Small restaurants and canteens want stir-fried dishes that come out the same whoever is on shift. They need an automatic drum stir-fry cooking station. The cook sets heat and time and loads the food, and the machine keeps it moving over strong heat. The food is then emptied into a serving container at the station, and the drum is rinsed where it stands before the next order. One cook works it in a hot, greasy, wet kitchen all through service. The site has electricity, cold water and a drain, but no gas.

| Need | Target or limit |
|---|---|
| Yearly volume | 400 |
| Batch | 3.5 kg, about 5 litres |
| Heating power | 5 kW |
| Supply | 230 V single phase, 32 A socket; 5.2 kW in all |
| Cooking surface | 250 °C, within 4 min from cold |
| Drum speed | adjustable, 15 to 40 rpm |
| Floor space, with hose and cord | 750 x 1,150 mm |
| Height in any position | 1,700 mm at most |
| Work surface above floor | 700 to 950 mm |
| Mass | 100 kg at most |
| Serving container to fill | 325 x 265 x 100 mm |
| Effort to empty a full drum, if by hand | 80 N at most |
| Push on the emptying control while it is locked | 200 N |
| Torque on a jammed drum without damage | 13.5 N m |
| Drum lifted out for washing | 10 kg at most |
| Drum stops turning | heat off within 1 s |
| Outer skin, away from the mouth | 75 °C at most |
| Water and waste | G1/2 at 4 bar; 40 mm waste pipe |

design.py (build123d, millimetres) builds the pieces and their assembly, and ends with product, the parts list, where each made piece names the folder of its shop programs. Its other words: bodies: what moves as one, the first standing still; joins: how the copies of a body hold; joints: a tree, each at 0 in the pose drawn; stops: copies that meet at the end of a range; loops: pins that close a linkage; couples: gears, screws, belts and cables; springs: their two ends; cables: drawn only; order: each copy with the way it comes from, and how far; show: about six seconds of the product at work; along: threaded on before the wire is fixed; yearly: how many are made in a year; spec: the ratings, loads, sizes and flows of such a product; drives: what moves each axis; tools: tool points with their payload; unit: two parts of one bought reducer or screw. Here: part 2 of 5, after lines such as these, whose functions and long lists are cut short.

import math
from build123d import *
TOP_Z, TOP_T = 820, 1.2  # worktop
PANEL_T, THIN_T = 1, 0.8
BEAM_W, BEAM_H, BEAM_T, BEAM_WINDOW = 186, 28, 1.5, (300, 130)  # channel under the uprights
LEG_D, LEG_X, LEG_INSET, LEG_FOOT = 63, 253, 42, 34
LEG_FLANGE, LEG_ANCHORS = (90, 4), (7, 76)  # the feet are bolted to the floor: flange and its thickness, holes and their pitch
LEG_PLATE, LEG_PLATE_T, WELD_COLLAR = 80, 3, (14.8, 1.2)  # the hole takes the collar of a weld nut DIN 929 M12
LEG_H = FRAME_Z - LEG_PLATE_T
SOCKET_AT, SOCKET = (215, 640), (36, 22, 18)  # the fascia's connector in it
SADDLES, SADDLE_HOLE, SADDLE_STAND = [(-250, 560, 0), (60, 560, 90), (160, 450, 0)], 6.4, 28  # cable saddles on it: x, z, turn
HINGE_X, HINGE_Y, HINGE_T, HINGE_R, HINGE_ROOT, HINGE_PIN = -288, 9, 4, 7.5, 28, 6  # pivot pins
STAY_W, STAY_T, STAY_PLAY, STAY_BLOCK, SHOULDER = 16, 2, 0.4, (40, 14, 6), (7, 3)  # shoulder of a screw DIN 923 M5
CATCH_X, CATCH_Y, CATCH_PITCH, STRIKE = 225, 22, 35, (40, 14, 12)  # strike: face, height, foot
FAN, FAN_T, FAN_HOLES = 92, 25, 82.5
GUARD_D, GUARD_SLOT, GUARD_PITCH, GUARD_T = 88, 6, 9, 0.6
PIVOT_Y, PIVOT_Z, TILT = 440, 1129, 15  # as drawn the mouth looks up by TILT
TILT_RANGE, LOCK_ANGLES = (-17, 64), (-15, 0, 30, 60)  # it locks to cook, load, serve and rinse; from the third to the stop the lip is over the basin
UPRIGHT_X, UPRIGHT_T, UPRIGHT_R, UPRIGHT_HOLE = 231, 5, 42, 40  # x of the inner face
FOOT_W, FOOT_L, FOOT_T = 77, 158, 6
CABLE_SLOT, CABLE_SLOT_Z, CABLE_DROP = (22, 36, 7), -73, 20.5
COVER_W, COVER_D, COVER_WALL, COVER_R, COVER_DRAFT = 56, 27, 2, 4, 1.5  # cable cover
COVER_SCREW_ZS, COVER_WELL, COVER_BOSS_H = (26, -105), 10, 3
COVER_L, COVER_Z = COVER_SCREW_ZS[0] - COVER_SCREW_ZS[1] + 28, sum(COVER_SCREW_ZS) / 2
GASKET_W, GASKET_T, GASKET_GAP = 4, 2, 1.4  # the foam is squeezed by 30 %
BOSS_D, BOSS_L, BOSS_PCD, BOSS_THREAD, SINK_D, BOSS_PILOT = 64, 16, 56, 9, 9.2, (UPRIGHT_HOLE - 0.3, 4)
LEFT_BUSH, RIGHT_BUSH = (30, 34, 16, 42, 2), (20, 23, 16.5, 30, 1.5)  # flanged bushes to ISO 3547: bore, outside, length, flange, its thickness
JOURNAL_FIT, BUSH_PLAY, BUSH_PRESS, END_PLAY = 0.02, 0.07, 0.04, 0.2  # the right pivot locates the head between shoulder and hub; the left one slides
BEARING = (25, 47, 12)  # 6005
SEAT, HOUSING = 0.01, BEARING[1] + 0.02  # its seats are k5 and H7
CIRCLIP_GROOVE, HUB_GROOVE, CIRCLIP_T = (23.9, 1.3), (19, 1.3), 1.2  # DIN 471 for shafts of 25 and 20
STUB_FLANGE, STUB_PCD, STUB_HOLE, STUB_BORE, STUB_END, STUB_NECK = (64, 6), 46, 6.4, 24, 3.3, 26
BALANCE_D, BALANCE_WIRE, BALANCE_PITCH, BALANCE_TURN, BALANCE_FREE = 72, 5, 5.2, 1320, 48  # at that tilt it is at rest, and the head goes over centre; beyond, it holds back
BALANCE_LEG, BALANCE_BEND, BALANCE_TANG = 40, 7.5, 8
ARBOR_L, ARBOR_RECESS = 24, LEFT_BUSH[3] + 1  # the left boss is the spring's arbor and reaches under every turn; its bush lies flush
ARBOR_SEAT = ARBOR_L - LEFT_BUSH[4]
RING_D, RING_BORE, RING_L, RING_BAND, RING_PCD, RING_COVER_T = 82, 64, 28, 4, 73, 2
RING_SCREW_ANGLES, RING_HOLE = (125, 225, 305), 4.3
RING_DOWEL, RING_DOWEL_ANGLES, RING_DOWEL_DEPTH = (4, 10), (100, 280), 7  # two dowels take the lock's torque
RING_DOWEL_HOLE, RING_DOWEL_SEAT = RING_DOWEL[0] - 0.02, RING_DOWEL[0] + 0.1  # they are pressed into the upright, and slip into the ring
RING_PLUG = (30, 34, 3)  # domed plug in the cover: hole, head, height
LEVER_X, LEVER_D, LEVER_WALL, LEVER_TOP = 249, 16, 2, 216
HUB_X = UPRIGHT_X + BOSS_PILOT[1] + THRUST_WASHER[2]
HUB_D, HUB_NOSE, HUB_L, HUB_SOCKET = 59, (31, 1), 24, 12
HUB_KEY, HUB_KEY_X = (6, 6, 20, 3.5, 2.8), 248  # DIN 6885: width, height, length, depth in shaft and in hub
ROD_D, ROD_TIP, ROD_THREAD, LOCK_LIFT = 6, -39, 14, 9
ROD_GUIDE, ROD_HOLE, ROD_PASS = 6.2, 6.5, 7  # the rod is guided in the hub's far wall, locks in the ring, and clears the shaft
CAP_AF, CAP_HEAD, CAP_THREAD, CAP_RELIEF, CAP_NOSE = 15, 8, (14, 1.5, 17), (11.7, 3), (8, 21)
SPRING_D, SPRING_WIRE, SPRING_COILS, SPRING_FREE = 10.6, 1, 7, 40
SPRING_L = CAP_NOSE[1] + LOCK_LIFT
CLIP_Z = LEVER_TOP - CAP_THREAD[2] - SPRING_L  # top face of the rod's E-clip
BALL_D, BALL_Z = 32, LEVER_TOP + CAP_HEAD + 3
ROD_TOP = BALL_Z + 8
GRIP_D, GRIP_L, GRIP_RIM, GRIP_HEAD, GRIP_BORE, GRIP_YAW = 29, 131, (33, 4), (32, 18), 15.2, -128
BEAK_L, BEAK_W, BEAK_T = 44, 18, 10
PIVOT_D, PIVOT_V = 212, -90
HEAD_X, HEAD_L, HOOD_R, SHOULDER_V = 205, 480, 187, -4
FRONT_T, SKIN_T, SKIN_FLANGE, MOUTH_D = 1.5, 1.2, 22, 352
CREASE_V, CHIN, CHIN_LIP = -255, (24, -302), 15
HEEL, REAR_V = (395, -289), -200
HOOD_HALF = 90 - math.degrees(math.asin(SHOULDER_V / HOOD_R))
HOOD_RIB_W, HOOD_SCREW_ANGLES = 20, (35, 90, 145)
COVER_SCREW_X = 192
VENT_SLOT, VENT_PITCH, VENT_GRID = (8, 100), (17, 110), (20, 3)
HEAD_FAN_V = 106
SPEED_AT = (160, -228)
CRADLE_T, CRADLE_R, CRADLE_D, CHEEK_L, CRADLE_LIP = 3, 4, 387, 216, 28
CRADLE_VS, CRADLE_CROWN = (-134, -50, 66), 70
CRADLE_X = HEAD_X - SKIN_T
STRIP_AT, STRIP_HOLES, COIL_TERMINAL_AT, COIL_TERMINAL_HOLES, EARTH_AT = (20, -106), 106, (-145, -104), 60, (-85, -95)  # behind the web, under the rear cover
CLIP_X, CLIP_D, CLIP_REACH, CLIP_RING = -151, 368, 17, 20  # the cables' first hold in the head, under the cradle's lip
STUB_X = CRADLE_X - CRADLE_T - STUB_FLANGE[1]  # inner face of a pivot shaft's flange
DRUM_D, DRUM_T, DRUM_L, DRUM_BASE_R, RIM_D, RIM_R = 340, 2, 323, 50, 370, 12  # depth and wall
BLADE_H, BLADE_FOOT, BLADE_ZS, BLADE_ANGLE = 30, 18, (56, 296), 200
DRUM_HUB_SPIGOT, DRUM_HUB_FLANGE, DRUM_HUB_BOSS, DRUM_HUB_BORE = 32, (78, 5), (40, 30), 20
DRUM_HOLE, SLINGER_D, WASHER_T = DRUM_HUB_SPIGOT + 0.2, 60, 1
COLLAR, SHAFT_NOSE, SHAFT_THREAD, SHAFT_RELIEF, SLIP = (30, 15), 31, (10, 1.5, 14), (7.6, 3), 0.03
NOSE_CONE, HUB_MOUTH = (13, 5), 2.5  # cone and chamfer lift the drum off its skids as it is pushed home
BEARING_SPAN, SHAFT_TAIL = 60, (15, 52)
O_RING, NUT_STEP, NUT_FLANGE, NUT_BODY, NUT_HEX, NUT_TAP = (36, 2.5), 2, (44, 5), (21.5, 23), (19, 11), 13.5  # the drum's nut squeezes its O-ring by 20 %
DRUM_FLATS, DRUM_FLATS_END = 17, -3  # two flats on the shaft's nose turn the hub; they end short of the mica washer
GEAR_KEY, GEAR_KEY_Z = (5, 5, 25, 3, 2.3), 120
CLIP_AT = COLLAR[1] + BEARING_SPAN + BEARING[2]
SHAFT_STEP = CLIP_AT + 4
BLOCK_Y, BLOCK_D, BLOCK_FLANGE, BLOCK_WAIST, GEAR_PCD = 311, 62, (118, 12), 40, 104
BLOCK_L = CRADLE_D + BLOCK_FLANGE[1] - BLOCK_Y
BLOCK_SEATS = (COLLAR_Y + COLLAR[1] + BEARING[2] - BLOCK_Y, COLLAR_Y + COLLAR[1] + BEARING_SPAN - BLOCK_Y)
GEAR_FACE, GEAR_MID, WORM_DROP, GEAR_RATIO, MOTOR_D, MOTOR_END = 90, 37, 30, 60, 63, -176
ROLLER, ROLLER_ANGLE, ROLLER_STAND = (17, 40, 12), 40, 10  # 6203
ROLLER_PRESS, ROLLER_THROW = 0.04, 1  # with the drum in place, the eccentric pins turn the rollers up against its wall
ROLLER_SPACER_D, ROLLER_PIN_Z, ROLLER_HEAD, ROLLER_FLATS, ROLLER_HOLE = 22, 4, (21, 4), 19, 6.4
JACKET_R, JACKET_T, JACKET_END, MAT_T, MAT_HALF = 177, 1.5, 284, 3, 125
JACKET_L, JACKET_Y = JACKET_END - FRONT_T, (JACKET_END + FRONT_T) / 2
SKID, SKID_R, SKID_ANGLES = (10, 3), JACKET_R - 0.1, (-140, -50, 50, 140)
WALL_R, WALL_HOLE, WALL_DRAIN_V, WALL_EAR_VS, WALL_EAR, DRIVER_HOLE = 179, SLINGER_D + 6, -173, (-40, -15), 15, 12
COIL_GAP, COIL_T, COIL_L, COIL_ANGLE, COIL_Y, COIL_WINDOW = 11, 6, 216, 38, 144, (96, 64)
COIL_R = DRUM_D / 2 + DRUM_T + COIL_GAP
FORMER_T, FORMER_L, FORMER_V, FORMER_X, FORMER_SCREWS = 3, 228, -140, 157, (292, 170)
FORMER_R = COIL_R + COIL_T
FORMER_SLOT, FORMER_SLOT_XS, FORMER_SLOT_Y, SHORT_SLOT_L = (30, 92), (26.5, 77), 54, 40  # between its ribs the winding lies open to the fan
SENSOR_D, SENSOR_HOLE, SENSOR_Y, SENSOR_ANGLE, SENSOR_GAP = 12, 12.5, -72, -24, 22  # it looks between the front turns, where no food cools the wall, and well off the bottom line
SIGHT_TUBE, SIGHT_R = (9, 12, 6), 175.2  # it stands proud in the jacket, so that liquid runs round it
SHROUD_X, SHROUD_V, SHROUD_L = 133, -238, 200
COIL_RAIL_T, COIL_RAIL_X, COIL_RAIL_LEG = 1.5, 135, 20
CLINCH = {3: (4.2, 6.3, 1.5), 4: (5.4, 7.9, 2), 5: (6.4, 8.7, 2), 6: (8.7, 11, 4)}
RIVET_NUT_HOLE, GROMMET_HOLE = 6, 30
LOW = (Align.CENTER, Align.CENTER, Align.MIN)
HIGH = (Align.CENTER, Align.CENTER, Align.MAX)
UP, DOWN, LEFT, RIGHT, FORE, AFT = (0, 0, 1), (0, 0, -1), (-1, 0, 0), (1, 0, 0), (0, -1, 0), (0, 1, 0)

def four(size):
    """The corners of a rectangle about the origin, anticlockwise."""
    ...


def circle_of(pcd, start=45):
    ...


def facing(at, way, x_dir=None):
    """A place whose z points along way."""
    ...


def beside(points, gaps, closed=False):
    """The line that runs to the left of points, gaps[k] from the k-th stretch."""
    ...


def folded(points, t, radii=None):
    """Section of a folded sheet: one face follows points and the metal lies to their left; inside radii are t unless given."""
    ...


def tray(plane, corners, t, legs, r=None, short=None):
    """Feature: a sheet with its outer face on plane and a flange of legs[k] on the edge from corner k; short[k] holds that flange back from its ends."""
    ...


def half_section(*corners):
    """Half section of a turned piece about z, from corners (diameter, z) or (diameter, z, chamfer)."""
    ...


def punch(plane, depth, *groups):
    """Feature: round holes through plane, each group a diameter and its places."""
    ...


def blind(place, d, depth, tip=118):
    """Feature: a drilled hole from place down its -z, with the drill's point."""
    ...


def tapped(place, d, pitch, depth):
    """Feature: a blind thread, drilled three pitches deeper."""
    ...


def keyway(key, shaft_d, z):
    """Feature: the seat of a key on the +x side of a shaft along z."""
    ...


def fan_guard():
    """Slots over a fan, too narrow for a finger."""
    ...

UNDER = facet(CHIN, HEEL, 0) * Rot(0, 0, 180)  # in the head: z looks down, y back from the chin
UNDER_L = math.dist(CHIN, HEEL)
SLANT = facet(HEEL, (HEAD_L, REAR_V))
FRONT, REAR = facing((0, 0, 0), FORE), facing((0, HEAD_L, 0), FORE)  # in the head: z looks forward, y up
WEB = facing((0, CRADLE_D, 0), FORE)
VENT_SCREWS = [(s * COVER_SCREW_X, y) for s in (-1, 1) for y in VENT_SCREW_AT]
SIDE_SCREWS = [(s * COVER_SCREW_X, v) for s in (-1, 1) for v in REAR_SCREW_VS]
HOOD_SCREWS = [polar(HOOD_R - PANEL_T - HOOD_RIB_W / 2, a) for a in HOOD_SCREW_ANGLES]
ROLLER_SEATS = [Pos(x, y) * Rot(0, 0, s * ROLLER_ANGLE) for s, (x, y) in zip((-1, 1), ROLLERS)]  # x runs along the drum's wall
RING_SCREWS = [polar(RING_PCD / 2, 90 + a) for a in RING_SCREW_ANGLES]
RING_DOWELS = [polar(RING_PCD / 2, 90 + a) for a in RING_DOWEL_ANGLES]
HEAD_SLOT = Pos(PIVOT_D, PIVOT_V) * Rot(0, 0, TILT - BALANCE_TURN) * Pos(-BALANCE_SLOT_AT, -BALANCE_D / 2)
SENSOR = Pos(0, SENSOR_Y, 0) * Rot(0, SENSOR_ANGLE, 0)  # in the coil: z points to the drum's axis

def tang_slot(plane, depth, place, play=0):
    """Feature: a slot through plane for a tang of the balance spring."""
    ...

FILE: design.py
def make_cable_cover():
    """A shell with two wells for its screws. The wells stand on the upright, z = 0, and hold the rim at the gasket's squeeze."""
    screws = [(0, z) for z in COVER_SCREW_ZS]
    with BuildPart() as cover:
        for wall, mode in ((0, Mode.ADD), (COVER_WALL, Mode.SUBTRACT)):
            with BuildPart(mode=mode) as shell:
                with BuildSketch(Plane.XY.offset(GASKET_GAP)):
                    with Locations((0, COVER_Z)):
                        SlotOverall(COVER_L - 2 * wall, COVER_W - 2 * wall, rotation=90)
                extrude(amount=COVER_D - GASKET_GAP - wall, taper=COVER_DRAFT)
                fillet(shell.edges().group_by(Axis.Z)[-1], COVER_R - wall)
                with BuildSketch(Plane.XY.offset(GASKET_GAP if wall else COVER_BOSS_H)):
                    with Locations(*screws):
                        Circle(COVER_WELL / 2 + wall)
                extrude(amount=COVER_D, taper=-COVER_DRAFT, mode=Mode.SUBTRACT)
                fillet(shell.edges(Select.NEW).filter_by_position(Axis.Z, GASKET_GAP + 1, COVER_D + 1), 0.6)
        with Locations(*screws):
            Cone(COVER_WELL / 2 + COVER_WALL - 0.2, COVER_WELL / 2 + COVER_WALL, GASKET_GAP, align=LOW)
        punch(Plane.XY, COVER_BOSS_H, (4.5, screws))
    return cover.part


GASKET_EDGES = [(COVER_W - COVER_WALL + s * GASKET_W, COVER_L - COVER_WALL + s * GASKET_W) for s in (1, -1)]


def make_cover_gasket():
    with BuildPart() as gasket:
        with BuildSketch():
            for (w, l), mode in zip(GASKET_EDGES, (Mode.ADD, Mode.SUBTRACT)):
                SlotOverall(l, w, rotation=90, mode=mode)
        extrude(amount=GASKET_T)
    return gasket.part


def pivot_boss(seat, *end):
    """Its face on the upright is z = 0, and its pilot stands in the upright's hole. The seat takes a bush; end: the corners of the free end."""
    pilot_d, pilot = BOSS_PILOT
    with BuildPart() as boss:
        revolve(half_section((seat, -pilot, 0.5), (pilot_d, -pilot, 0.5), (pilot_d, 0), (BOSS_D, 0, 0.5), *end), Axis.Z)
        for x, y in circle_of(BOSS_PCD):
            tapped(facing((x, y, 0), DOWN), 4, 0.7, BOSS_THREAD)
    return boss.part


def make_left_pivot_boss():
    return pivot_boss(LEFT_BUSH[1], (BOSS_D, ARBOR_L, 0.5), (ARBOR_RECESS, ARBOR_L, 0.5), (ARBOR_RECESS, ARBOR_SEAT), (LEFT_BUSH[1], ARBOR_SEAT, 0.8))


def make_right_pivot_boss():
    return pivot_boss(RIGHT_BUSH[1], (BOSS_D, BOSS_L, 1.5), (RIGHT_BUSH[1], BOSS_L, 0.8))


def pivot_shaft(*corners):
    """The flange's inner face is z = 0; corners run on from the flange's outer face."""
    flange_d, flange_t = STUB_FLANGE
    with BuildPart() as shaft:
        revolve(half_section((flange_d, 0, 0.5), (flange_d, flange_t, 0.5), *corners), Axis.Z)
        punch(Plane.XY, flange_t, (STUB_HOLE, circle_of(STUB_PCD)))
    return shaft.part


LEFT_END_Z, RIGHT_CLIP_Z = UPRIGHT_X + STUB_END - STUB_X, HUB_X + HUB_L - STUB_X
NECK_Z = UPRIGHT_X - BOSS_L - RIGHT_BUSH[4] - END_PLAY - STUB_X


def make_left_pivot_shaft():
    d = LEFT_BUSH[0] - JOURNAL_FIT
    return pivot_shaft((d, STUB_FLANGE[1]), (d, LEFT_END_Z, 1), (STUB_BORE, LEFT_END_Z, 0.5), (STUB_BORE, 0, 1))


def make_right_pivot_shaft():
    (groove_d, groove), d, clip, end = HUB_GROOVE, RIGHT_BUSH[0] - JOURNAL_FIT, RIGHT_CLIP_Z, RIGHT_CLIP_Z + STUB_END
    with BuildPart() as shaft:
        add(pivot_shaft((STUB_NECK, STUB_FLANGE[1]), (STUB_NECK, NECK_Z, 0.3), (d, NECK_Z), (d, clip), (groove_d, clip), (groove_d, clip + groove), (d, clip + groove), (d, end, 0.6), (0, end), (0, 0)))
        keyway(HUB_KEY, RIGHT_BUSH[0], HUB_KEY_X - STUB_X)
        punch(Plane.XZ, RIGHT_BUSH[0], (ROD_PASS, [(0, LEVER_X - STUB_X)]))
    return shaft.part


BALANCE_GAP, BALANCE_RISE = UPRIGHT_X - HEAD_X, BALANCE_PITCH * BALANCE_TURN / 360
BALANCE_TIPS = [Vector(BALANCE_LEG, -BALANCE_D / 2, -BALANCE_TANG), Vector(-BALANCE_LEG, -BALANCE_D / 2, BALANCE_GAP + BALANCE_TANG).rotate(Axis.Z, -BALANCE_TURN)]
BALANCE_KNEE = (BALANCE_GAP - BALANCE_RISE) / 2  # where a leg turns into its tang, from the plate


def make_balance_spring():
    """z = 0 is the upright's inner face. One tang stands in the upright, the other in the cradle; the coil winds up as the mouth rises."""
    coil = Helix(BALANCE_PITCH, BALANCE_RISE, BALANCE_D / 2, center=(0, 0, BALANCE_KNEE), lefthand=True).rotate(Axis.Z, -90)
    with BuildPart() as spring:
        with BuildSketch(Plane(coil @ 0, z_dir=LEFT)):
            Circle(BALANCE_WIRE / 2)
        sweep(path=coil, is_frenet=True)
        for tip, end in zip(BALANCE_TIPS, (coil @ 0, coil @ 1)):
            with BuildLine():
                FilletPolyline(tip, (tip.X, tip.Y, end.Z), end, radius=BALANCE_BEND)
            with BuildSketch(Plane(tip)):
                Circle(BALANCE_WIRE / 2)
            sweep()
    return spring.part


def lever_slot():
    """The room that the lever sweeps, from stop to stop."""
    back, fore = (Rot(0, 0, 90 + a) for a in TILT_RANGE)
    with BuildSketch() as slot:
        corners = [fore * Pos(0, LEVER_D / 2), back * Pos(0, -LEVER_D / 2), back * Pos(RING_D, -LEVER_D / 2), fore * Pos(RING_D, LEVER_D / 2)]
        Polygon(*[(c.position.X, c.position.Y) for c in corners], align=None)
    return slot.sketch


LOCK_HOLE_Z = LEVER_X - UPRIGHT_X - UPRIGHT_T


def make_lock_ring():
    with BuildPart() as ring:
        revolve(half_section((RING_BORE, 0, 0.5), (RING_D, 0, 0.5), (RING_D, RING_L, 0.5), (RING_BORE, RING_L, 0.5)), Axis.Z)
        extrude(Plane.XY.offset(RING_BAND) * lever_slot(), RING_L, dir=UP, mode=Mode.SUBTRACT)
        punch(Plane.XY, RING_L, (RING_HOLE, RING_SCREWS))
        for x, y in RING_DOWELS:
            blind(facing((x, y, 0), DOWN), RING_DOWEL_SEAT, RING_DOWEL_DEPTH)
        with Locations(*[Pos(0, 0, LOCK_HOLE_Z) * Rot(0, 0, a) * Rot(90, 0, 0) for a in LOCK_ANGLES]):
            Cylinder(ROD_HOLE / 2, RING_D, align=LOW, mode=Mode.SUBTRACT)
    return ring.part


def make_lock_cover():
    with BuildPart() as cover:
        Cylinder(RING_D / 2, RING_COVER_T, align=LOW)
        punch(Plane.XY, RING_COVER_T, (RING_HOLE, RING_SCREWS), (RING_PLUG[0], [(0, 0)]))
    return cover.part


HUB_BORE, HUB_LEVER_Z = RIGHT_BUSH[0] + 0.02, LEVER_X - HUB_X


def make_lever_hub():
    """Its nose, z = 0, bears on the thrust washer; the lever stands along +y."""
    nose_d, nose = HUB_NOSE
    with BuildPart() as hub:
        revolve(half_section((HUB_BORE, 0, 0.5), (nose_d, 0, 0.3), (nose_d, nose), (HUB_D, nose, 0.5), (HUB_D, HUB_L, 0.5), (HUB_BORE, HUB_L, 0.5)), Axis.Z)
        Box(RIGHT_BUSH[0] / 2 + HUB_KEY[4], HUB_KEY[0], HUB_L, align=(Align.MIN, Align.CENTER, Align.MIN), mode=Mode.SUBTRACT)
        punch(Plane.XZ, HUB_D, (ROD_GUIDE, [(0, HUB_LEVER_Z)]))
        with Locations(facing((0, HUB_D / 2 - HUB_SOCKET, HUB_LEVER_Z), AFT)):
            Cylinder(LEVER_D / 2, 2 * HUB_SOCKET, align=LOW, mode=Mode.SUBTRACT)
            Cylinder(ROD_PASS / 2, HUB_SOCKET, align=HIGH, mode=Mode.SUBTRACT)
    return hub.part


LEVER_FOOT, LEVER_TAP = HUB_D / 2 - HUB_SOCKET, CAP_THREAD[2] + 3


def make_lever_tube():
    """z is measured from the tilt axis, as in the lock rod."""
    with BuildPart() as tube:
        with Locations((0, 0, LEVER_FOOT)):
            Cylinder(LEVER_D / 2, LEVER_TOP - LEVER_FOOT, align=LOW)
        Hole(LEVER_D / 2 - LEVER_WALL, depth=LEVER_TOP)
        blind(Pos(0, 0, LEVER_TOP), CAP_THREAD[0] - CAP_THREAD[1], LEVER_TAP + 3 * CAP_THREAD[1])
        blind(Pos(0, 0, LEVER_TOP), CAP_THREAD[0], LEVER_TAP, tip=180)
    return tube.part


def make_lever_cap():
    """Screws into the tube, seats the spring and, with its nose, ends the rod's lift. z = 0 is its shoulder."""
    (d, _, length), (relief_d, relief), (nose_d, nose) = CAP_THREAD, CAP_RELIEF, CAP_NOSE
    with BuildPart() as cap:
        with BuildSketch():
            RegularPolygon(CAP_AF / 2, 6, major_radius=False)
        extrude(amount=CAP_HEAD)
        revolve(half_section((0, 0), (relief_d, 0), (relief_d, -relief), (d, -relief), (d, -length, 1), (nose_d, -length), (nose_d, -length - nose, 0.3), (0, -length - nose)), Axis.Z)
        Hole(ROD_HOLE / 2, depth=length + nose + CAP_HEAD)
    return cap.part


ROD_GROOVE = (5, 0.75)  # DIN 6799 size 5


def make_lock_rod():
    groove_d, groove = ROD_GROOVE
    with BuildPart() as rod:
        revolve(half_section((0, ROD_TIP), (ROD_D, ROD_TIP, 0.8), (ROD_D, CLIP_Z - groove), (groove_d, CLIP_Z - groove), (groove_d, CLIP_Z), (ROD_D, CLIP_Z), (ROD_D, ROD_TOP, 0.7), (0, ROD_TOP)), Axis.Z)
    return rod.part


def make_lock_spring():
    with BuildPart() as spring:
        Cylinder(SPRING_D / 2, SPRING_L, align=LOW)
        Hole(SPRING_D / 2 - SPRING_WIRE)
    return spring.part


def grip_body():
    """The grip's outside. z = 0 is its top; the beak, a rest for the forefinger, points along +x."""
    (rim_d, rim), (head_d, head) = GRIP_RIM, GRIP_HEAD
    with BuildPart() as grip:
        revolve(half_section((0, -GRIP_L), (rim_d, -GRIP_L), (rim_d, rim / 2 - GRIP_L), (GRIP_D, rim - GRIP_L), (GRIP_D - 1, -head - 20), (GRIP_D, -head - 3), (head_d, -head), (head_d, 0), (0, 0)), Axis.Z)
        fillet(grip.edges().group_by(Axis.Z)[-1], 5)
        with BuildPart() as beak:
            with BuildSketch(Plane.XZ):
                with BuildLine():
                    spine = ThreePointArc((9, -BEAK_T / 2 - 2), (BEAK_L * 0.55, -BEAK_T / 2 + 1), (BEAK_L - BEAK_T / 2, -BEAK_T - 1))
                SlotArc(spine, BEAK_T)
            extrude(amount=BEAK_W / 2, both=True)
            fillet(beak.faces().filter_by(Plane.XZ).edges(), 3.5)
    return grip.part


def make_grip():
    with BuildPart() as grip:
        add(grip_body())
        Hole(GRIP_BORE / 2, depth=GRIP_L)
    return grip.part


# ---- Head, drawn in the head's frame
def make_front_plate():
    lip = Vector(CHIN) + (Vector(HEEL) - Vector(CHIN)).normalized() * CHIN_LIP
    with BuildPart() as plate:
        extrude(Plane.YZ * folded([(0, SHOULDER_V), (0, CREASE_V), CHIN, (lip.X, lip.Y)], FRONT_T), HEAD_X, both=True)
        with Locations(FRONT):
            Cylinder(HOOD_R, FRONT_T, align=HIGH)
        punch(Plane(FRONT), FRONT_T, (MOUTH_D, [(0, 0)]), (7.3, [SPEED_AT]), (3, [(SPEED_AT[0] - 7.8, SPEED_AT[1])]))
        punch(Plane(FRONT), FRONT_T, (CLINCH[6][0], [seat * Pos(ROLLER_THROW, 0) for seat in ROLLER_SEATS]))
    return plate.part


def head_side():
    """The right side, without its holes at the pivot."""
    outline = [(0, SHOULDER_V), (0, CREASE_V), CHIN, HEEL, (HEAD_L, REAR_V), (HEAD_L, SHOULDER_V)]
    corners = beside(outline, [FRONT_T, FRONT_T, FRONT_T, PANEL_T, PANEL_T, 0], closed=True)
    with BuildPart() as side:
        plane = Plane((HEAD_X, 0, 0), AFT, LEFT)
        tray(plane, [(y, -z) for y, z in corners[::-1]], SKIN_T, [SKIN_FLANGE] * 3 + [0, 0, SKIN_FLANGE], short={1: (3, 3), 2: (0, 4)})
        punch(Plane(UNDER), 2 * FRONT_T, (CLINCH[4][0], VENT_SCREWS))
        punch(Plane(REAR), 2 * FRONT_T, (CLINCH[4][0], SIDE_SCREWS))
        punch(Plane(SLANT), 2 * FRONT_T, (CLINCH[4][0], [(COVER_SCREW_X, 0)]))
    return side.part


def make_right_side():
    with BuildPart() as side:
        add(head_side())
        punch(Plane.YZ.offset(HEAD_X), SKIN_T, (STUB_NECK + 1, [(PIVOT_D, PIVOT_V)]))
    return side.part


def make_left_side():
    with BuildPart() as side:
        add(mirror(head_side(), Plane.YZ, mode=Mode.PRIVATE))
        punch(Plane.YZ.offset(-HEAD_X), SKIN_T, (LEFT_BUSH[0] + 1, [(PIVOT_D, PIVOT_V)]))
        tang_slot(Plane.YZ.offset(-HEAD_X), SKIN_T, HEAD_SLOT, play=1)
    return side.part


def arch(outer, inner, low):
    """A ring about the drum's axis, cut off below low."""
    with BuildSketch() as ring:
        Circle(outer)
        Circle(inner, mode=Mode.SUBTRACT)
        with Locations((0, low)):
            Rectangle(2 * outer, 2 * outer, align=(Align.CENTER, Align.MIN), mode=Mode.INTERSECT)
    return ring.sketch


def sector(inner, outer, middle, half):
    """A piece of a ring, half degrees to each side of middle."""
    with BuildSketch() as ring:
        with BuildLine():
            for r in (inner, outer):
                ThreePointArc(*[polar(r, middle + s * half) for s in (-1, 0, 1)])
            for s in (-1, 1):
                Line(polar(inner, middle + s * half), polar(outer, middle + s * half))
        make_face()
    return ring.sketch


def make_hood():
    with BuildPart() as hood:
        extrude(Plane.XZ.offset(-FRONT_T) * sector(HOOD_R - PANEL_T, HOOD_R, 90, HOOD_HALF), HEAD_L - PANEL_T - FRONT_T, dir=AFT)
    return hood.part


def make_hood_rib():
    with BuildPart() as rib:
        extrude(arch(HOOD_R - PANEL_T, HOOD_R - PANEL_T - HOOD_RIB_W, -SHOULDER_V), SKIN_T)
        punch(Plane.XY, SKIN_T, (CLINCH[4][0], HOOD_SCREWS))
    return rib.part


def make_vent_panel():
    """It lies on the side flanges; z looks down."""
    start, end = CHIN_LIP + 1, UNDER_L - 2
    with BuildPart() as panel:
        with BuildSketch():
            with Locations((0, (start + end) / 2)):
                RectangleRounded(2 * HEAD_X - 4, end - start, 2)
                with GridLocations(*VENT_PITCH, *VENT_GRID):
                    SlotOverall(VENT_SLOT[1], VENT_SLOT[0], rotation=90, mode=Mode.SUBTRACT)
        extrude(amount=PANEL_T)
        punch(Plane.XY, PANEL_T, (4.5, VENT_SCREWS))
    return panel.part


def make_rear_cover():
    with BuildPart() as cover:
        extrude(Plane.YZ * folded([HEEL, (HEAD_L, REAR_V), (HEAD_L, SHOULDER_V)], PANEL_T), HEAD_X, both=True)
        with Locations(REAR):
            Cylinder(HOOD_R, PANEL_T, align=LOW)
        punch(Plane(REAR), PANEL_T, (4.5, SIDE_SCREWS + HOOD_SCREWS))
        punch(Plane(SLANT), 2 * PANEL_T, (4.5, [(s * COVER_SCREW_X, 0) for s in (-1, 1)]))
        extrude(Plane(REAR * Pos(0, HEAD_FAN_V)) * fan_guard(), PANEL_T, both=True, mode=Mode.SUBTRACT)
    return cover.part


STRIP_SCREWS = [(x + s * pitch / 2, v) for (x, v), pitch in ((STRIP_AT, STRIP_HOLES), (COIL_TERMINAL_AT, COIL_TERMINAL_HOLES)) for s in (-1, 1)]
BLOCK_SCREWS = circle_of(GEAR_PCD, 0)
STUB_STUDS = [(PIVOT_D + y, PIVOT_V + z) for y, z in circle_of(STUB_PCD, 45 + TILT)]


def make_cradle():
    """The web carries the bearing block, the cheeks carry the pivot shafts."""
    (low, mid, top), x = CRADLE_VS, CRADLE_X
    with BuildPart() as cradle:
        corners = [(-x, low), (x, low), (x, mid), (x - 16, mid), (CRADLE_CROWN, top), (-CRADLE_CROWN, top), (16 - x, mid), (-x, mid)]
        tray(Plane(WEB), corners, CRADLE_T, [CRADLE_LIP, CHEEK_L, 0, 0, 0, 0, 0, CHEEK_L], CRADLE_R)
        punch(Plane(WEB), CRADLE_T, (BLOCK_D + 0.3, [(0, 0)]), (6.6, circle_of(GEAR_PCD) + BLOCK_SCREWS), (5, [EARTH_AT]), (3, STRIP_SCREWS))
        for s, d in ((-1, LEFT_BUSH[0]), (1, STUB_NECK)):
            punch(Plane.YZ.offset(s * x), CRADLE_T, (d + 0.2, [(PIVOT_D, PIVOT_V)]), (6, STUB_STUDS))
        tang_slot(Plane.YZ.offset(-x), CRADLE_T, HEAD_SLOT)
        punch(Plane.XY.offset(low), CRADLE_T, (4, [(CLIP_X, CLIP_D)]))
    return cradle.part


def make_jacket_wall():
    """It closes the jacket behind the drum, and hangs between the sides by two ears. z = 0 is its back, and z looks forward."""
    (low, top), x = WALL_EAR_VS, CRADLE_X
    with BuildPart() as wall:
        with BuildSketch():
            Circle(WALL_R)
            with Locations((0, WALL_DRAIN_V)):  # what has run in leaves here, behind the coil
                Rectangle(2 * WALL_R, WALL_R, align=(Align.CENTER, Align.MAX), mode=Mode.SUBTRACT)
        extrude(amount=PANEL_T)
        tray(Plane((0, 0, PANEL_T), RIGHT, DOWN), [(-x, -top), (x, -top), (x, -low), (-x, -low)], PANEL_T, [0, WALL_EAR, 0, WALL_EAR])
        punch(Plane.XY, PANEL_T, (WALL_HOLE, [(0, 0)]), (DRIVER_HOLE, circle_of(GEAR_PCD) + BLOCK_SCREWS))
    return wall.part


def make_skid():
    with BuildPart() as skid:
        Box(SKID[0], JACKET_L, SKID[1], align=LOW)
    return skid.part


def make_coil_rail():
    """Drawn for the right side, its top at z = 0."""
    with BuildPart() as rail:
        extrude(Plane.XZ * folded([(CRADLE_X, -COIL_RAIL_LEG), (CRADLE_X, 0), (COIL_RAIL_X, 0)], COIL_RAIL_T), FORMER_L / 2, both=True)
        punch(Plane.XY, COIL_RAIL_T, (CLINCH[4][0], four(FORMER_SCREWS)))
    return rail.part


def former_room(under):
    """Section of all that lies above the former's upper face (under = 0) or its lower face."""
    with BuildSketch() as room:
        Circle(FORMER_R + under)
        with Locations((0, FORMER_V - under)):
            Rectangle(4 * FORMER_R, 3 * FORMER_R, align=(Align.CENTER, Align.MIN))
        fillet(room.vertices().filter_by(lambda v: abs(v.X) < FORMER_X and v.Y < 0), 2 * FORMER_T - under)
    return room.sketch


def former_moulding():
    """A saddle of ribs, one under each row of ferrite bars."""
    w, l = FORMER_SLOT
    slots = [(s * x, k * FORMER_SLOT_Y, l) for x in FORMER_SLOT_XS for s in (-1, 1) for k in (1, -1)]
    slots[-1] = (FORMER_SLOT_XS[-1], (l - SHORT_SLOT_L) / 2 - FORMER_SLOT_Y, SHORT_SLOT_L)  # this one leaves a seat for the infrared sensor
    with BuildPart() as former:
        with BuildSketch(Plane.XZ):
            add(former_room(FORMER_T))
            add(former_room(0), mode=Mode.SUBTRACT)
            Rectangle(2 * FORMER_X, 3 * FORMER_R, mode=Mode.INTERSECT)
        extrude(amount=FORMER_L / 2, both=True)
        with BuildSketch():
            for x, y, length in slots:
                with Locations((x, y)):
                    RectangleRounded(w, length, 6)
            with Locations(*four(FORMER_SCREWS)):
                SlotOverall(10, 4.5, rotation=90)
        extrude(amount=-2 * FORMER_R, mode=Mode.SUBTRACT)
    return former.part


def make_coil_former():
    with BuildPart() as former:
        add(former_moulding())
        punch(Plane(SENSOR).offset(-FORMER_R), 2 * FORMER_T, (SENSOR_HOLE, [(0, 0)]))
    return former.part


def make_coil_shroud():
    """It hangs under the former, carries the coil's fan and spreads its air along the winding."""
    half = [(FORMER_X, FORMER_V - FORMER_T), (SHROUD_X, FORMER_V - FORMER_T), (SHROUD_X, SHROUD_V)]
    with BuildPart() as shroud:
        extrude(Plane.XZ * folded(half + [(-x, v) for x, v in half[::-1]], PANEL_T), SHROUD_L / 2, both=True)
        punch(Plane.XY.offset(FORMER_V - FORMER_T), PANEL_T, (4.5, four(FORMER_SCREWS)))
        punch(Plane.XY.offset(SHROUD_V), PANEL_T, (GUARD_D, [(0, 0)]), (4.5, four((FAN_HOLES, FAN_HOLES))))
    return shroud.part


def make_drum():
    """z = 0 is the outside of its base."""
    r = DRUM_D / 2 + DRUM_T
    with BuildPart() as drum:
        line = [(DRUM_HOLE / 2, 0), (r, 0), (r, DRUM_L - DRUM_T), (RIM_D / 2, DRUM_L - DRUM_T)]
        revolve(Plane.XZ * folded(line, DRUM_T, [DRUM_BASE_R, RIM_R]), Axis.Z)
    return drum.part


def make_drum_hub():
    """Bored first, then cut out to a round with two flats; the mouth's cone runs on to the flats."""
    (flange_d, flange_t), (boss_d, length), bore, pilot = DRUM_HUB_FLANGE, DRUM_HUB_BOSS, DRUM_HUB_BORE, DRUM_FLATS - 1
    with BuildPart() as hub:
        revolve(half_section((pilot, -length, HUB_MOUTH + (bore - pilot) / 2), (boss_d, -length, 0.5), (boss_d, -flange_t), (flange_d, -flange_t, 1), (flange_d, 0), (DRUM_HUB_SPIGOT, 0), (DRUM_HUB_SPIGOT, DRUM_T, 0.3), (pilot, DRUM_T)), Axis.Z)
        with BuildSketch():
            Circle(bore / 2)
            Rectangle(DRUM_FLATS, 2 * bore, mode=Mode.INTERSECT)
        extrude(amount=2 * length, both=True, mode=Mode.SUBTRACT)
    return hub.part


def make_drum_nut():
    """A closed nut that keeps food out of the hub. Its step bears on the hub, z = 0, and its flange on the O-ring round that step."""
    (flange_d, flange_z), (d, height), (af, flats) = NUT_FLANGE, NUT_BODY, NUT_HEX
    with BuildPart() as nut:
        revolve(half_section((0, 0), (O_RING[0], 0, 0.3), (O_RING[0], NUT_STEP), (flange_d, NUT_STEP, 0.3), (flange_d, flange_z), (d, 2 * flange_z), (d, height, 1.5), (0, height)), Axis.Z)
        with BuildSketch(Plane.XY.offset(height)):
            Circle(d)
            RegularPolygon(af / 2, 6, major_radius=False, mode=Mode.SUBTRACT)
        extrude(amount=-flats, mode=Mode.SUBTRACT)
        tapped(facing((0, 0, 0), DOWN), *SHAFT_THREAD[:2], NUT_TAP)
    return nut.part


def make_stirring_blade():
    wall = math.sqrt((DRUM_D / 2) ** 2 - (BLADE_FOOT / 2) ** 2)
    with BuildPart() as blade:
        line = [(wall, -BLADE_FOOT / 2), (wall, BLADE_FOOT / 2), (DRUM_D / 2 - BLADE_H, BLADE_FOOT / 2)]
        extrude(Plane.XY.offset(BLADE_ZS[0]) * folded(line, DRUM_T), BLADE_ZS[1] - BLADE_ZS[0])
        fillet(blade.edges().filter_by(Axis.Y).group_by(Axis.X)[0], 5)
    return blade.part

def make_drum_shaft():
    """z = 0 is the collar's front face, and z runs back."""
    (thread_d, _, thread), (relief_d, relief), (groove_d, groove) = SHAFT_THREAD, SHAFT_RELIEF, CIRCLIP_GROOVE
    nose_d, d, tail_d, tip, end = DRUM_HUB_BORE - SLIP, BEARING[0] + SEAT, SHAFT_TAIL[0] - SLIP, -SHAFT_NOSE - thread, SHAFT_STEP + SHAFT_TAIL[1]
    with BuildPart() as shaft:
        revolve(half_section((0, tip), (thread_d, tip, 1.1), (thread_d, -SHAFT_NOSE - relief), (relief_d, -SHAFT_NOSE - relief), (relief_d, -SHAFT_NOSE), (NOSE_CONE[0], -SHAFT_NOSE), (nose_d, NOSE_CONE[1] - SHAFT_NOSE),
                             (nose_d, 0), (COLLAR[0], 0, 1), (*COLLAR, 0.3), (d, COLLAR[1]), (d, CLIP_AT), (groove_d, CLIP_AT), (groove_d, CLIP_AT + groove), (d, CLIP_AT + groove), (d, SHAFT_STEP, 0.8),
                             (tail_d, SHAFT_STEP), (tail_d, end, 0.8), (0, end)), Axis.Z)
        with Locations(*[(s * (DRUM_FLATS - SLIP + nose_d) / 2, 0, DRUM_FLATS_END) for s in (-1, 1)]):
            Box(nose_d, 2 * nose_d, SHAFT_NOSE, align=HIGH, mode=Mode.SUBTRACT)
        keyway(GEAR_KEY, SHAFT_TAIL[0], GEAR_KEY_Z)
    return shaft.part


def make_slinger():
    with BuildPart() as slinger:
        Cylinder(SLINGER_D / 2, WASHER_T, align=LOW)
        Hole(DRUM_HUB_BORE / 2 + 0.1)
    return slinger.part


def make_bearing_block():
    """z = 0 is its nose. The seats take the seal, two 6005 bearings and the gear's spigot."""
    (flange_d, flange_t), (front, rear), od = BLOCK_FLANGE, BLOCK_SEATS, HOUSING
    with BuildPart() as block:
        revolve(half_section((od, 0, 0.8), (BLOCK_D, 0, 1), (BLOCK_D, BLOCK_L - flange_t), (flange_d, BLOCK_L - flange_t, 0.5), (flange_d, BLOCK_L, 0.5), (od, BLOCK_L, 0.8),
                             (od, rear), (BLOCK_WAIST, rear), (BLOCK_WAIST, front), (od, front)), Axis.Z)
        punch(Plane.XY.offset(BLOCK_L), flange_t, (6.6, circle_of(GEAR_PCD)), (6, BLOCK_SCREWS))
    return block.part


ROLLER_TOP, ROLLER_SPACER_HOLE = ROLLER_STAND + ROLLER[2], ROLLER_HOLE + 2 * ROLLER_THROW
ROLLER_FLATS_Z = ROLLER_TOP + 0.5


def roller_pin_blank():
    """z = 0 is the front plate's face. The seat is g6: the screw clamps the inner ring between head and spacer."""
    (head_d, head), d = ROLLER_HEAD, ROLLER[0] - SEAT
    with BuildPart() as pin:
        revolve(half_section((0, ROLLER_PIN_Z), (d, ROLLER_PIN_Z, 0.6), (d, ROLLER_TOP), (head_d, ROLLER_TOP), (head_d, ROLLER_TOP + head, 0.5), (0, ROLLER_TOP + head)), Axis.Z)
    return pin.part


def make_roller_pin():
    """An eccentric, turned by its flats."""
    head_d, head = ROLLER_HEAD
    with BuildPart() as pin:
        add(roller_pin_blank())
        with Locations(*[(0, s * (ROLLER_FLATS + head) / 2, ROLLER_FLATS_Z) for s in (-1, 1)]):
            Box(head_d, head, head, align=LOW, mode=Mode.SUBTRACT)
        punch(Plane.XY, ROLLER_TOP + head, (ROLLER_HOLE, [(ROLLER_THROW, 0)]))
    return pin.part


def make_roller_spacer():
    bore, floor = ROLLER[0] + 0.1, ROLLER_PIN_Z - 1
    with BuildPart() as spacer:
        revolve(half_section((ROLLER_SPACER_HOLE, 0), (ROLLER_SPACER_D, 0, 0.3), (ROLLER_SPACER_D, ROLLER_STAND, 0.3), (bore, ROLLER_STAND, 0.3), (bore, floor), (ROLLER_SPACER_HOLE, floor)), Axis.Z)
    return spacer.part


# ---- Bought pieces, to their catalogue sizes
SCREW_HEADS = {"ISO7380": {3: (5.7, 1.65), 4: (7.6, 2.2), 5: (9.5, 2.75), 6: (10.5, 3.3)}, "ISO7045": {2.9: (5.5, 2.4), 3: (5.6, 2.4)}, "ISO4762": {6: (10, 6)}}
FLANGE_NUTS = {5: (8, 5, 11.8, 1), 6: (10, 6, 14.2, 1.1)}  # DIN 6923: across flats, height, flange, its edge
WASHERS = {4: (4.3, 9, 0.8), 6: (6.4, 12, 1.6)}
INNER_RINGS = {BEARING: 32, ROLLER: 24.4}
RIVET_HEAD, BUSH_FLANGE, PIN_L = 1, 1, 12
SEAL, SEAL_Z, GEAR_SPIGOT = (30, 47.1, 7), 0.5, 3
GEAR_L, WHEEL, WORM, ROTOR = 70, (44, 16), (15.6, 36), (40, -150, -70)
PULSE_CAP = (40, 6)
SWITCH_BODY, SWITCH_BUSH, POT_BODY, POT_BUSH = (26, 14.5), (10, 0.75, 8), (16.5, 8.5), (7, 0.75, 7)
CONTROL_SHAFT, SET_SCREW_L = (6, 20, 4.5, 10), 10  # diameter, length, thickness at the flat, length of the flat
STOP_BEZEL, STOP_BUTTON, STOP_TRAVEL, STOP_DEPTH = (29.5, 11), 22.5, 4, 52
START_BEZEL, START_BUTTON, START_TRAVEL, START_DEPTH = (25, 2.2), 17, 3, 30
KEY_BODY, KEY_TRAVEL, DISPLAY = (6, 3.5), 0.25, (30, 16, 6.5)
DIN_RAIL, MODULE, MODULE_L, MODULE_H = (35, 7.5, 1), 18, 85, 66  # EN 60715 top-hat rail; modular devices to DIN 43880
SUPPLY, DRIVER, POST_H = (97, 159, 30), (60, 55, 28), 8
STRIP, STRIP_POLES, STRIP_WIRE_Z = (96, 16.5, 15), 12, 5
COIL_TERMINAL, COIL_POLE_X, COIL_WIRE_Z = (50, 24, 30), 14, 21
LUG_L, LUG_Z = 21.8, 3.4
VALVE_L, VALVE_BORE, HOSE_NUT_L, GUN_NIPPLE, GUN_AXIS_Z = 48, 10, 35, 12, 25
THERMISTOR, CUT_OUT = (10, 8, 4), (18, 12, 5)
GLAND_H, PLUG_D, PLUG_L = 30, 62, 150


def turned(*corners):
    with BuildPart() as part:
        revolve(half_section(*corners), Axis.Z)
    return part.part


def hexagon(af, z, height, mode=Mode.ADD):
    """Feature: a hexagon about the z axis, from z."""
    with BuildSketch() as flats:
        RegularPolygon(af / 2, 6, major_radius=False)
    extrude(Plane.XY.offset(z) * flats.sketch, height, mode=mode)


def make_ring(bore, d, height):
    return turned((bore, 0), (d, 0), (d, height), (bore, height))


def make_nut(d, af, height):
    with BuildPart() as nut:
        revolve(half_section((d, 0), (af, 0), (1.16 * af, af / 20), (1.16 * af, height - af / 20), (af, height), (d, height)), Axis.Z)
        hexagon(af, 0, height, Mode.INTERSECT)
    return nut.part


def make_screw(standard, d, length):
    head_d, head = SCREW_HEADS[standard][d]
    crown = [(head_d, head, 0.1 * d)] if standard == "ISO4762" else [(head_d, 0.2 * head), (0.85 * head_d, 0.6 * head), (0.5 * head_d, head)]
    with BuildPart() as screw:
        revolve(half_section((0, -length), (d, -length, 0.1 * d), (d, 0), (head_d, 0), *crown, (0, head)), Axis.Z)
        hexagon(0.6 * d, 0.4 * head, head, Mode.SUBTRACT)
    return screw.part


def make_countersunk_screw(length):
    with BuildPart() as screw:
        revolve(half_section((0, -length), (4, -length, 0.4), (4, -2.48), (8.96, 0), (0, 0)), Axis.Z)
        hexagon(2.5, -1.8, 2, Mode.SUBTRACT)
    return screw.part


def make_set_screw():
    with BuildPart() as screw:
        revolve(half_section((0, -SET_SCREW_L), (4, -SET_SCREW_L, 0.5), (4, 0), (0, 0)), Axis.Z)
        hexagon(2, -3, 3, Mode.SUBTRACT)
    return screw.part


def make_stud(d, length):
    return turned((0, 0), (d, 0), (d, length, 0.6), (0, length))


def make_dowel(d, length):
    return turned((0, 0), (d, 0, d / 10), (d, length, d / 10), (0, length))


def make_weld_nut():
    d, height = WELD_COLLAR
    with BuildPart() as nut:
        add(make_nut(12, 19, 10 - height))
        revolve(half_section((12, -height), (d - 0.1, -height), (d - 0.1, 0), (12, 0)), Axis.Z)
    return nut.part


def make_clinch_nut(d):
    shank, body, height = CLINCH[d]
    return turned((d, -0.9), (shank, -0.9), (shank, 0), (body, 0), (body, height), (d, height))


def make_rivet_nut():
    return turned((4, -10), (RIVET_NUT_HOLE, -10, 0.4), (RIVET_NUT_HOLE, 0), (9, 0), (9, RIVET_HEAD), (4, RIVET_HEAD))


def make_flange_nut(d):
    af, height, flange_d, edge = FLANGE_NUTS[d]
    with BuildPart() as nut:
        add(make_nut(d, af, height))
        revolve(half_section((d, 0), (flange_d, 0), (flange_d, edge), (af - 1, 2 * edge), (d, 2 * edge)), Axis.Z)
    return nut.part


def make_lock_nut():
    with BuildPart() as nut:
        add(make_nut(4, 7, 3.2))
        revolve(half_section((4, 3.2), (6.6, 3.2), (5.6, 5), (4, 5)), Axis.Z)
    return nut.part


def make_shoulder_screw():
    """Its shoulder seats on z = 0."""
    d, length = SHOULDER
    with BuildPart() as screw:
        revolve(half_section((0, -7), (5, -7, 0.5), (5, 0), (d, 0), (d, length), (11, length), (11, length + 2.7, 0.5), (0, length + 2.7)), Axis.Z)
        with Locations((0, 0, length + 2.7)):
            Box(12, 1.2, 1.3, align=HIGH, mode=Mode.SUBTRACT)
    return screw.part


def make_o_ring():
    with BuildPart() as ring:
        Torus(sum(O_RING) / 2, O_RING[1] / 2)
    return ring.part


def make_key(key):
    """It lies along z, with its floor at x = 0."""
    with BuildPart() as part:
        with BuildSketch(Plane.YZ):
            SlotOverall(key[2], key[0], rotation=90)
        extrude(amount=key[1])
    return part.part


def make_circlip(groove_d):
    groove = groove_d / 2
    with BuildPart() as clip:
        with BuildSketch():
            with Locations((0, 0.6)):
                Circle(groove + 2.4)
            with Locations((0, -groove - 1)):
                Rectangle(12, 5)
            Circle(groove, mode=Mode.SUBTRACT)
            Rectangle(4.2, 2 * groove, align=(Align.CENTER, Align.MAX), mode=Mode.SUBTRACT)
            with Locations((-4.1, -groove - 1.6), (4.1, -groove - 1.6)):
                Circle(1, mode=Mode.SUBTRACT)
        extrude(amount=CIRCLIP_T)
    return clip.part


def make_e_clip():
    with BuildPart() as clip:
        add(make_ring(ROD_GROOVE[0], 11, 0.7))
        Box(6, 4.1, 2, align=(Align.MIN, Align.CENTER, Align.CENTER), mode=Mode.SUBTRACT)
    return clip.part


def make_inner_ring(size):
    return make_ring(size[0], INNER_RINGS[size], size[2])


def make_outer_ring(size):
    bore, (_, d, w) = INNER_RINGS[size] + 0.2, size
    return turned((bore, 0), (d, 0, 0.3), (d, w, 0.3), (bore, w))


def make_shaft_seal():
    bore, d, w = SEAL
    return turned((bore + 3, 0), (d, 0, 0.6), (d, w, 0.6), (d - 4.5, w), (d - 4.5, 2), (bore + 4.2, 2), (bore + 4.2, w - 0.4), (bore + 3.2, w - 0.4), (bore, 5), (bore + 3, 2))


def make_door_bush():
    bore, d = HINGE_PIN + 0.06, HINGE_PIN + 2
    return turned((bore, -3), (d - 0.6, -3), (d + 0.7, -PANEL_T), (d, -PANEL_T), (d, 0), (12, 0), (12, BUSH_FLANGE), (bore, BUSH_FLANGE))


def make_pivot_bush(size):
    """Its flange lies on z = 0."""
    bore, d, length, flange_d, flange_t = size
    return turned((bore + BUSH_PLAY, flange_t - length, 0.3), (d + BUSH_PRESS, flange_t - length, 0.5), (d + BUSH_PRESS, 0), (flange_d, 0), (flange_d, flange_t), (bore + BUSH_PLAY, flange_t, 0.6))


def make_hole_plug():
    """Its rim lies on z = 0; slits part its skirt into prongs."""
    d, head_d, height = RING_PLUG
    t = -RING_COVER_T
    with BuildPart() as plug:
        revolve(half_section((0, height), (0.5 * head_d, height - 0.3), (0.85 * head_d, height - 1.4), (head_d, 0.4), (head_d, 0), (d, 0), (d, t), (d + 0.8, t), (d - 0.2, t - 2), (d - 0.9, t - 2),
                             (d - 0.9, 0.6), (0.5 * head_d, height - 0.8), (0, height - 0.5)), Axis.Z)
        with PolarLocations(d / 2, 12):
            Box(4, 3, 4, align=HIGH, mode=Mode.SUBTRACT)
    return plug.part


def make_cable_bush(hole):
    bore, d, end = hole - 2, hole + 0.4, -BEAM_T - TOP_T - FOOT_T
    return turned((bore, end), (d, end, 0.3), (d, 0), (hole + 5, 0), (hole + 5, BUSH_FLANGE), (bore, BUSH_FLANGE))


def make_cable_saddle():
    """Its foot stands on z = 0, with a barbed peg through the sheet; the cables run along y."""
    with BuildPart() as saddle:
        revolve(half_section((0, -5), (4, -5), (SADDLE_HOLE + 0.8, -THIN_T), (SADDLE_HOLE, -THIN_T), (SADDLE_HOLE, 0), (12, 0), (12, 1.5), (5, 1.5), (5, SADDLE_STAND - 9), (0, SADDLE_STAND - 9)), Axis.Z)
        with BuildSketch(Plane.XZ):
            with Locations((0, SADDLE_STAND)):
                Circle(10)
                Circle(8.5, mode=Mode.SUBTRACT)
        extrude(amount=3, both=True)
    return saddle.part


def make_fascia_socket():
    """Its flange lies on z = 0, and two barbs snap behind the sheet."""
    w, h, depth = SOCKET
    side = [(w / 2 + 3, 2), (w / 2 + 3, 0), (w / 2, 0), (w / 2, -THIN_T), (w / 2 + 0.6, -THIN_T), (w / 2, -5), (w / 2, -depth)]
    with BuildPart() as socket:
        with BuildSketch(Plane.XZ):
            Polygon(*side, *[(-x, z) for x, z in side[::-1]], align=None)
        extrude(amount=h / 2, both=True)
        with Locations((0, 0, -10)):
            Box(w - 3, h - 3, depth, align=LOW, mode=Mode.SUBTRACT)
    return socket.part


def make_fascia_plug():
    w, h, depth = SOCKET
    with BuildPart() as plug:
        with Locations((0, 0, -10)):
            Box(w - 3.2, h - 3.2, depth + 10, align=LOW)
        with Locations((0, 0, 6)):  # grips of its latches
            Box(w + 2, 8, depth - 8, align=LOW)
    return plug.part


def make_edge_guard():
    """A channel, laid round the slot in a plate that stands on z = 0."""
    (w, l, r), wall, lip = CABLE_SLOT, 1, 2.5
    with BuildPart() as guard:
        with BuildSketch(Plane.XY.offset(-wall)):
            RectangleRounded(w + 2 * lip, l + 2 * lip, r + lip)
            RectangleRounded(w - 2 * wall, l - 2 * wall, r - wall, mode=Mode.SUBTRACT)
        extrude(amount=UPRIGHT_T + 2 * wall)
        with BuildSketch():
            Rectangle(2 * w, 2 * l)
            RectangleRounded(w, l, r, mode=Mode.SUBTRACT)
        extrude(amount=UPRIGHT_T, mode=Mode.SUBTRACT)
    return guard.part


def make_cable_clip():
    """Its tab lies on z = 0, with the screw at the origin."""
    with BuildPart() as clip:
        with BuildSketch(Plane.XZ):
            with Locations((CLIP_REACH, CLIP_RING / 2)):
                Circle(CLIP_RING / 2)
            Polygon((-6, 0), (CLIP_REACH, 0), (CLIP_REACH, 2), (-6, 2), align=None)
            with Locations((CLIP_REACH, CLIP_RING / 2)):
                Circle(CLIP_RING / 2 - 1.5, mode=Mode.SUBTRACT)
        extrude(amount=6, both=True)
        punch(Plane.XY, 2, (4.3, [(0, 0)]))
    return clip.part


def make_grommet(panel):
    return turned((24, 2.2), (37, 2.2, 0.8), (37, 0), (GROMMET_HOLE, 0), (GROMMET_HOLE, -panel), (GROMMET_HOLE + 1.6, -panel), (GROMMET_HOLE - 2, -panel - 4), (24, -panel - 4))


def make_ball_knob():
    with BuildPart() as ball:
        with Locations((0, 0, 13)):
            Sphere(BALL_D / 2)
        split(bisect_by=Plane.XY)
        Cylinder(ROD_D / 2, 10.5, align=LOW, mode=Mode.SUBTRACT)
    return ball.part


def make_leg():
    return turned((LEG_D - 2, LEG_FOOT), (LEG_D, LEG_FOOT), (LEG_D, LEG_H, 1), (12, LEG_H), (12, LEG_H + 16, 1), (0, LEG_H + 16), (0, LEG_H - 4), (LEG_D - 2, LEG_H - 4))


def make_leg_foot():
    (flange_d, flange_t), (hole, pitch) = LEG_FLANGE, LEG_ANCHORS
    with BuildPart() as foot:
        revolve(half_section((0, 0), (flange_d, 0), (flange_d, flange_t, 1), (LEG_D - 3, flange_t), (LEG_D - 3, LEG_FOOT), (LEG_D - 2, LEG_FOOT), (LEG_D - 2, 2 * LEG_FOOT), (0, 2 * LEG_FOOT)), Axis.Z)
        punch(Plane.XY, flange_t, (hole, [(s * pitch / 2, 0) for s in (-1, 1)]))
    return foot.part


def make_door_catch():
    """Its poles are at y = 0."""
    with BuildPart() as catch:
        with Locations((0, 7.4, 0)):
            Box(46, 13.2, 3, align=LOW)
            Box(24, 13.2, 13, align=LOW)
        with Locations((0, 0, 3), (0, 0, 10)):
            Box(20, 2, 2, align=(Align.CENTER, Align.MIN, Align.CENTER))
        with BuildSketch():
            with Locations((-CATCH_PITCH / 2, 7.4), (CATCH_PITCH / 2, 7.4)):
                SlotOverall(6, 3.5, rotation=90)
        extrude(amount=3, mode=Mode.SUBTRACT)
    return catch.part


# Drum drive. z = 0 is the gear's face, z runs back and y down.
WORM_AXIS = facing((0, WORM_DROP, GEAR_MID), RIGHT)
MOTOR_START = -GEAR_FACE / 2 - 6


def make_gear_case():
    room = WHEEL[1] / 2 + 0.05
    with BuildPart() as case:
        with BuildSketch():
            RectangleRounded(GEAR_FACE, GEAR_FACE, 8)
        extrude(amount=14)
        revolve(half_section((0, -GEAR_SPIGOT), (BEARING[1] - SLIP, -GEAR_SPIGOT, 0.5), (BEARING[1] - SLIP, 0), (66, 0), (66, GEAR_L, 6), (0, GEAR_L)), Axis.Z)
        add(WORM_AXIS * turned((0, MOTOR_START), (MOTOR_D, MOTOR_START), (MOTOR_D, MOTOR_START + 6), (36, MOTOR_START + 6), (36, 40, 3), (0, 40)))
        add(WORM_AXIS * make_stud(WORM[0] + 0.6, 80).moved(Pos(0, 0, MOTOR_START)), mode=Mode.SUBTRACT)
        revolve(half_section((0, -GEAR_SPIGOT), (36, -GEAR_SPIGOT), (36, 0), (25.2, 0), (25.2, GEAR_MID - room), (WHEEL[0] + 2, GEAR_MID - room), (WHEEL[0] + 2, GEAR_MID + room),
                             (25.2, GEAR_MID + room), (25.2, GEAR_L - 4), (0, GEAR_L - 4)), Axis.Z, mode=Mode.SUBTRACT)
        with Locations(*circle_of(GEAR_PCD)):
            Cylinder(6 / 2, 12, align=LOW, mode=Mode.SUBTRACT)
    return case.part


def make_gear_wheel():
    (d, w), bore, end = WHEEL, SHAFT_TAIL[0], GEAR_L - 5
    with BuildPart() as wheel:
        revolve(half_section((bore, 1, 0.5), (25, 1), (25, GEAR_MID - w / 2), (d, GEAR_MID - w / 2), (d, GEAR_MID + w / 2), (25, GEAR_MID + w / 2), (25, end), (bore, end)), Axis.Z)
        Box(bore / 2 + GEAR_KEY[4], GEAR_KEY[0], GEAR_L, align=(Align.MIN, Align.CENTER, Align.MIN), mode=Mode.SUBTRACT)
    return wheel.part


def make_motor_case():
    """z runs along the worm, from the drum's axis."""
    d, start, end = ROTOR
    return turned((0, MOTOR_END), (MOTOR_D, MOTOR_END, 4), (MOTOR_D, MOTOR_START), (10.1, MOTOR_START), (10.1, end + 1), (d + 1, end + 1), (d + 1, start - 1), (10.1, start - 1), (10.1, start - 15), (0, start - 15))


def make_pulse_sensor():
    d, length = PULSE_CAP
    return turned((0, MOTOR_END - length), (d, MOTOR_END - length, 1), (d, MOTOR_END), (0, MOTOR_END))


def make_motor_rotor():
    (d, start, end), (worm_d, worm) = ROTOR, WORM
    return turned((0, start - 14), (10, start - 14), (10, start), (d, start), (d, end), (10, end), (10, -worm / 2), (worm_d, -worm / 2), (worm_d, worm / 2), (10, worm / 2), (10, 27), (0, 27))


# Coil and sensors, along the head's y about the coil's middle
def saddle(inner, outer, half, length):
    with BuildPart() as shell:
        extrude(Plane.XZ * sector(inner, outer, -90, half), length / 2, both=True)
    return shell.part


def make_tile(size, r):
    """A small part that is bedded on the former or the winding, from radius r outward."""
    return saddle(r, r + size[2], math.degrees(size[0] / 2 / r), size[1])


def make_coil():
    with BuildPart() as coil:
        add(saddle(COIL_R, FORMER_R, COIL_ANGLE, COIL_L))
        with BuildSketch():
            RectangleRounded(2 * FORMER_R * math.sin(math.radians(COIL_ANGLE)), COIL_L, 50)
            RectangleRounded(COIL_WINDOW[1], COIL_WINDOW[0], 20, mode=Mode.SUBTRACT)
        extrude(amount=-2 * FORMER_R, mode=Mode.INTERSECT)
        punch(Plane(SENSOR).offset(-COIL_R), 2 * COIL_T, (SENSOR_GAP, [(0, 0)]))  # the turns part round the sensor
    return coil.part


def make_heat_shield():
    """The jacket's tube, in the head's frame. Its seam lies at the top."""
    with BuildPart() as shield:
        with Locations(facing((0, FRONT_T, 0), AFT)):
            Cylinder(JACKET_R + JACKET_T, JACKET_L, align=LOW)
            Cylinder(JACKET_R, JACKET_L, align=LOW, mode=Mode.SUBTRACT)
        punch(Plane(Pos(0, COIL_Y, 0) * SENSOR).offset(-JACKET_R), 2 * JACKET_T, (SIGHT_TUBE[1] + 0.1, [(0, 0)]))
    return shield.part


def make_insulation_mat():
    """It leaves an air gap under the hood, which the head's fan sweeps."""
    r = JACKET_R + JACKET_T
    with BuildPart() as mat:
        extrude(Plane.XZ.offset(-FRONT_T) * sector(r, r + MAT_T, 90, MAT_HALF), JACKET_L, dir=AFT)
    return mat.part


SENSOR_SEAT = -FORMER_R - FORMER_T


def make_infrared_sensor():
    with BuildPart() as sensor:
        revolve(half_section((0, -36), (7, -36), (7, -30), (SENSOR_D, -30), (SENSOR_D, 9.5, 0.5), (8, 9.5), (8, 8.5), (0, 8.5)), Axis.Z)
        hexagon(17, -4, 4)
    return sensor.part


def make_terminal_strip():
    l, w, h = STRIP
    with BuildPart() as strip:
        Box(STRIP_HOLES + 8, 8, 3, align=LOW)
        with GridLocations(l / STRIP_POLES, 0, STRIP_POLES, 1):
            Box(l / STRIP_POLES - 1, w, h, align=LOW)
            with Locations((0, -w / 4, h), (0, w / 4, h)):
                Cylinder(2.2, 8, mode=Mode.SUBTRACT)
        punch(Plane.XY, 3, (3.2, [(s * STRIP_HOLES / 2, 0) for s in (-1, 1)]))
    return strip.part


def make_coil_terminal():
    l, w, h = COIL_TERMINAL
    with BuildPart() as block:
        Box(COIL_TERMINAL_HOLES + 10, 12, 3, align=LOW)
        Box(l, w, h, align=LOW)
        with Locations((-COIL_POLE_X, 0, h), (COIL_POLE_X, 0, h)):  # clamp screws
            Cylinder(4.5, 8, mode=Mode.SUBTRACT)
        punch(Plane.XY, 3, (3.2, [(s * COIL_TERMINAL_HOLES / 2, 0) for s in (-1, 1)]))
    return block.part


def make_ring_terminal():
    with BuildPart() as lug:
        Cylinder(4.75, 1, align=LOW)
        Box(10, 4.8, 1, align=(Align.MIN, Align.CENTER, Align.MIN))
        with Locations(facing((LUG_L, 0, LUG_Z), LEFT)):
            Cylinder(3.3, 13.5, align=LOW)
        punch(Plane.XY, 1, (5.3, [(0, 0)]))
    return lug.part


def make_fan_frame():
    """The air leaves at z = 0."""
    with BuildPart() as frame:
        with BuildSketch():
            RectangleRounded(FAN, FAN, 4)
            Circle(GUARD_D / 2, mode=Mode.SUBTRACT)
        extrude(amount=FAN_T)
        Cylinder(18.5, 3, align=LOW)
        Box(FAN, 4, 3, align=LOW)
        Box(4, FAN, 3, align=LOW)
        Cylinder(2, 15, align=LOW)
        punch(Plane.XY, FAN_T, (4.3, four((FAN_HOLES, FAN_HOLES))))
    return frame.part


def make_fan_guard():
    with BuildPart() as guard:
        with BuildSketch():
            RectangleRounded(FAN, FAN, 4)
            add(fan_guard(), mode=Mode.SUBTRACT)
        extrude(amount=GUARD_T)
    return guard.part
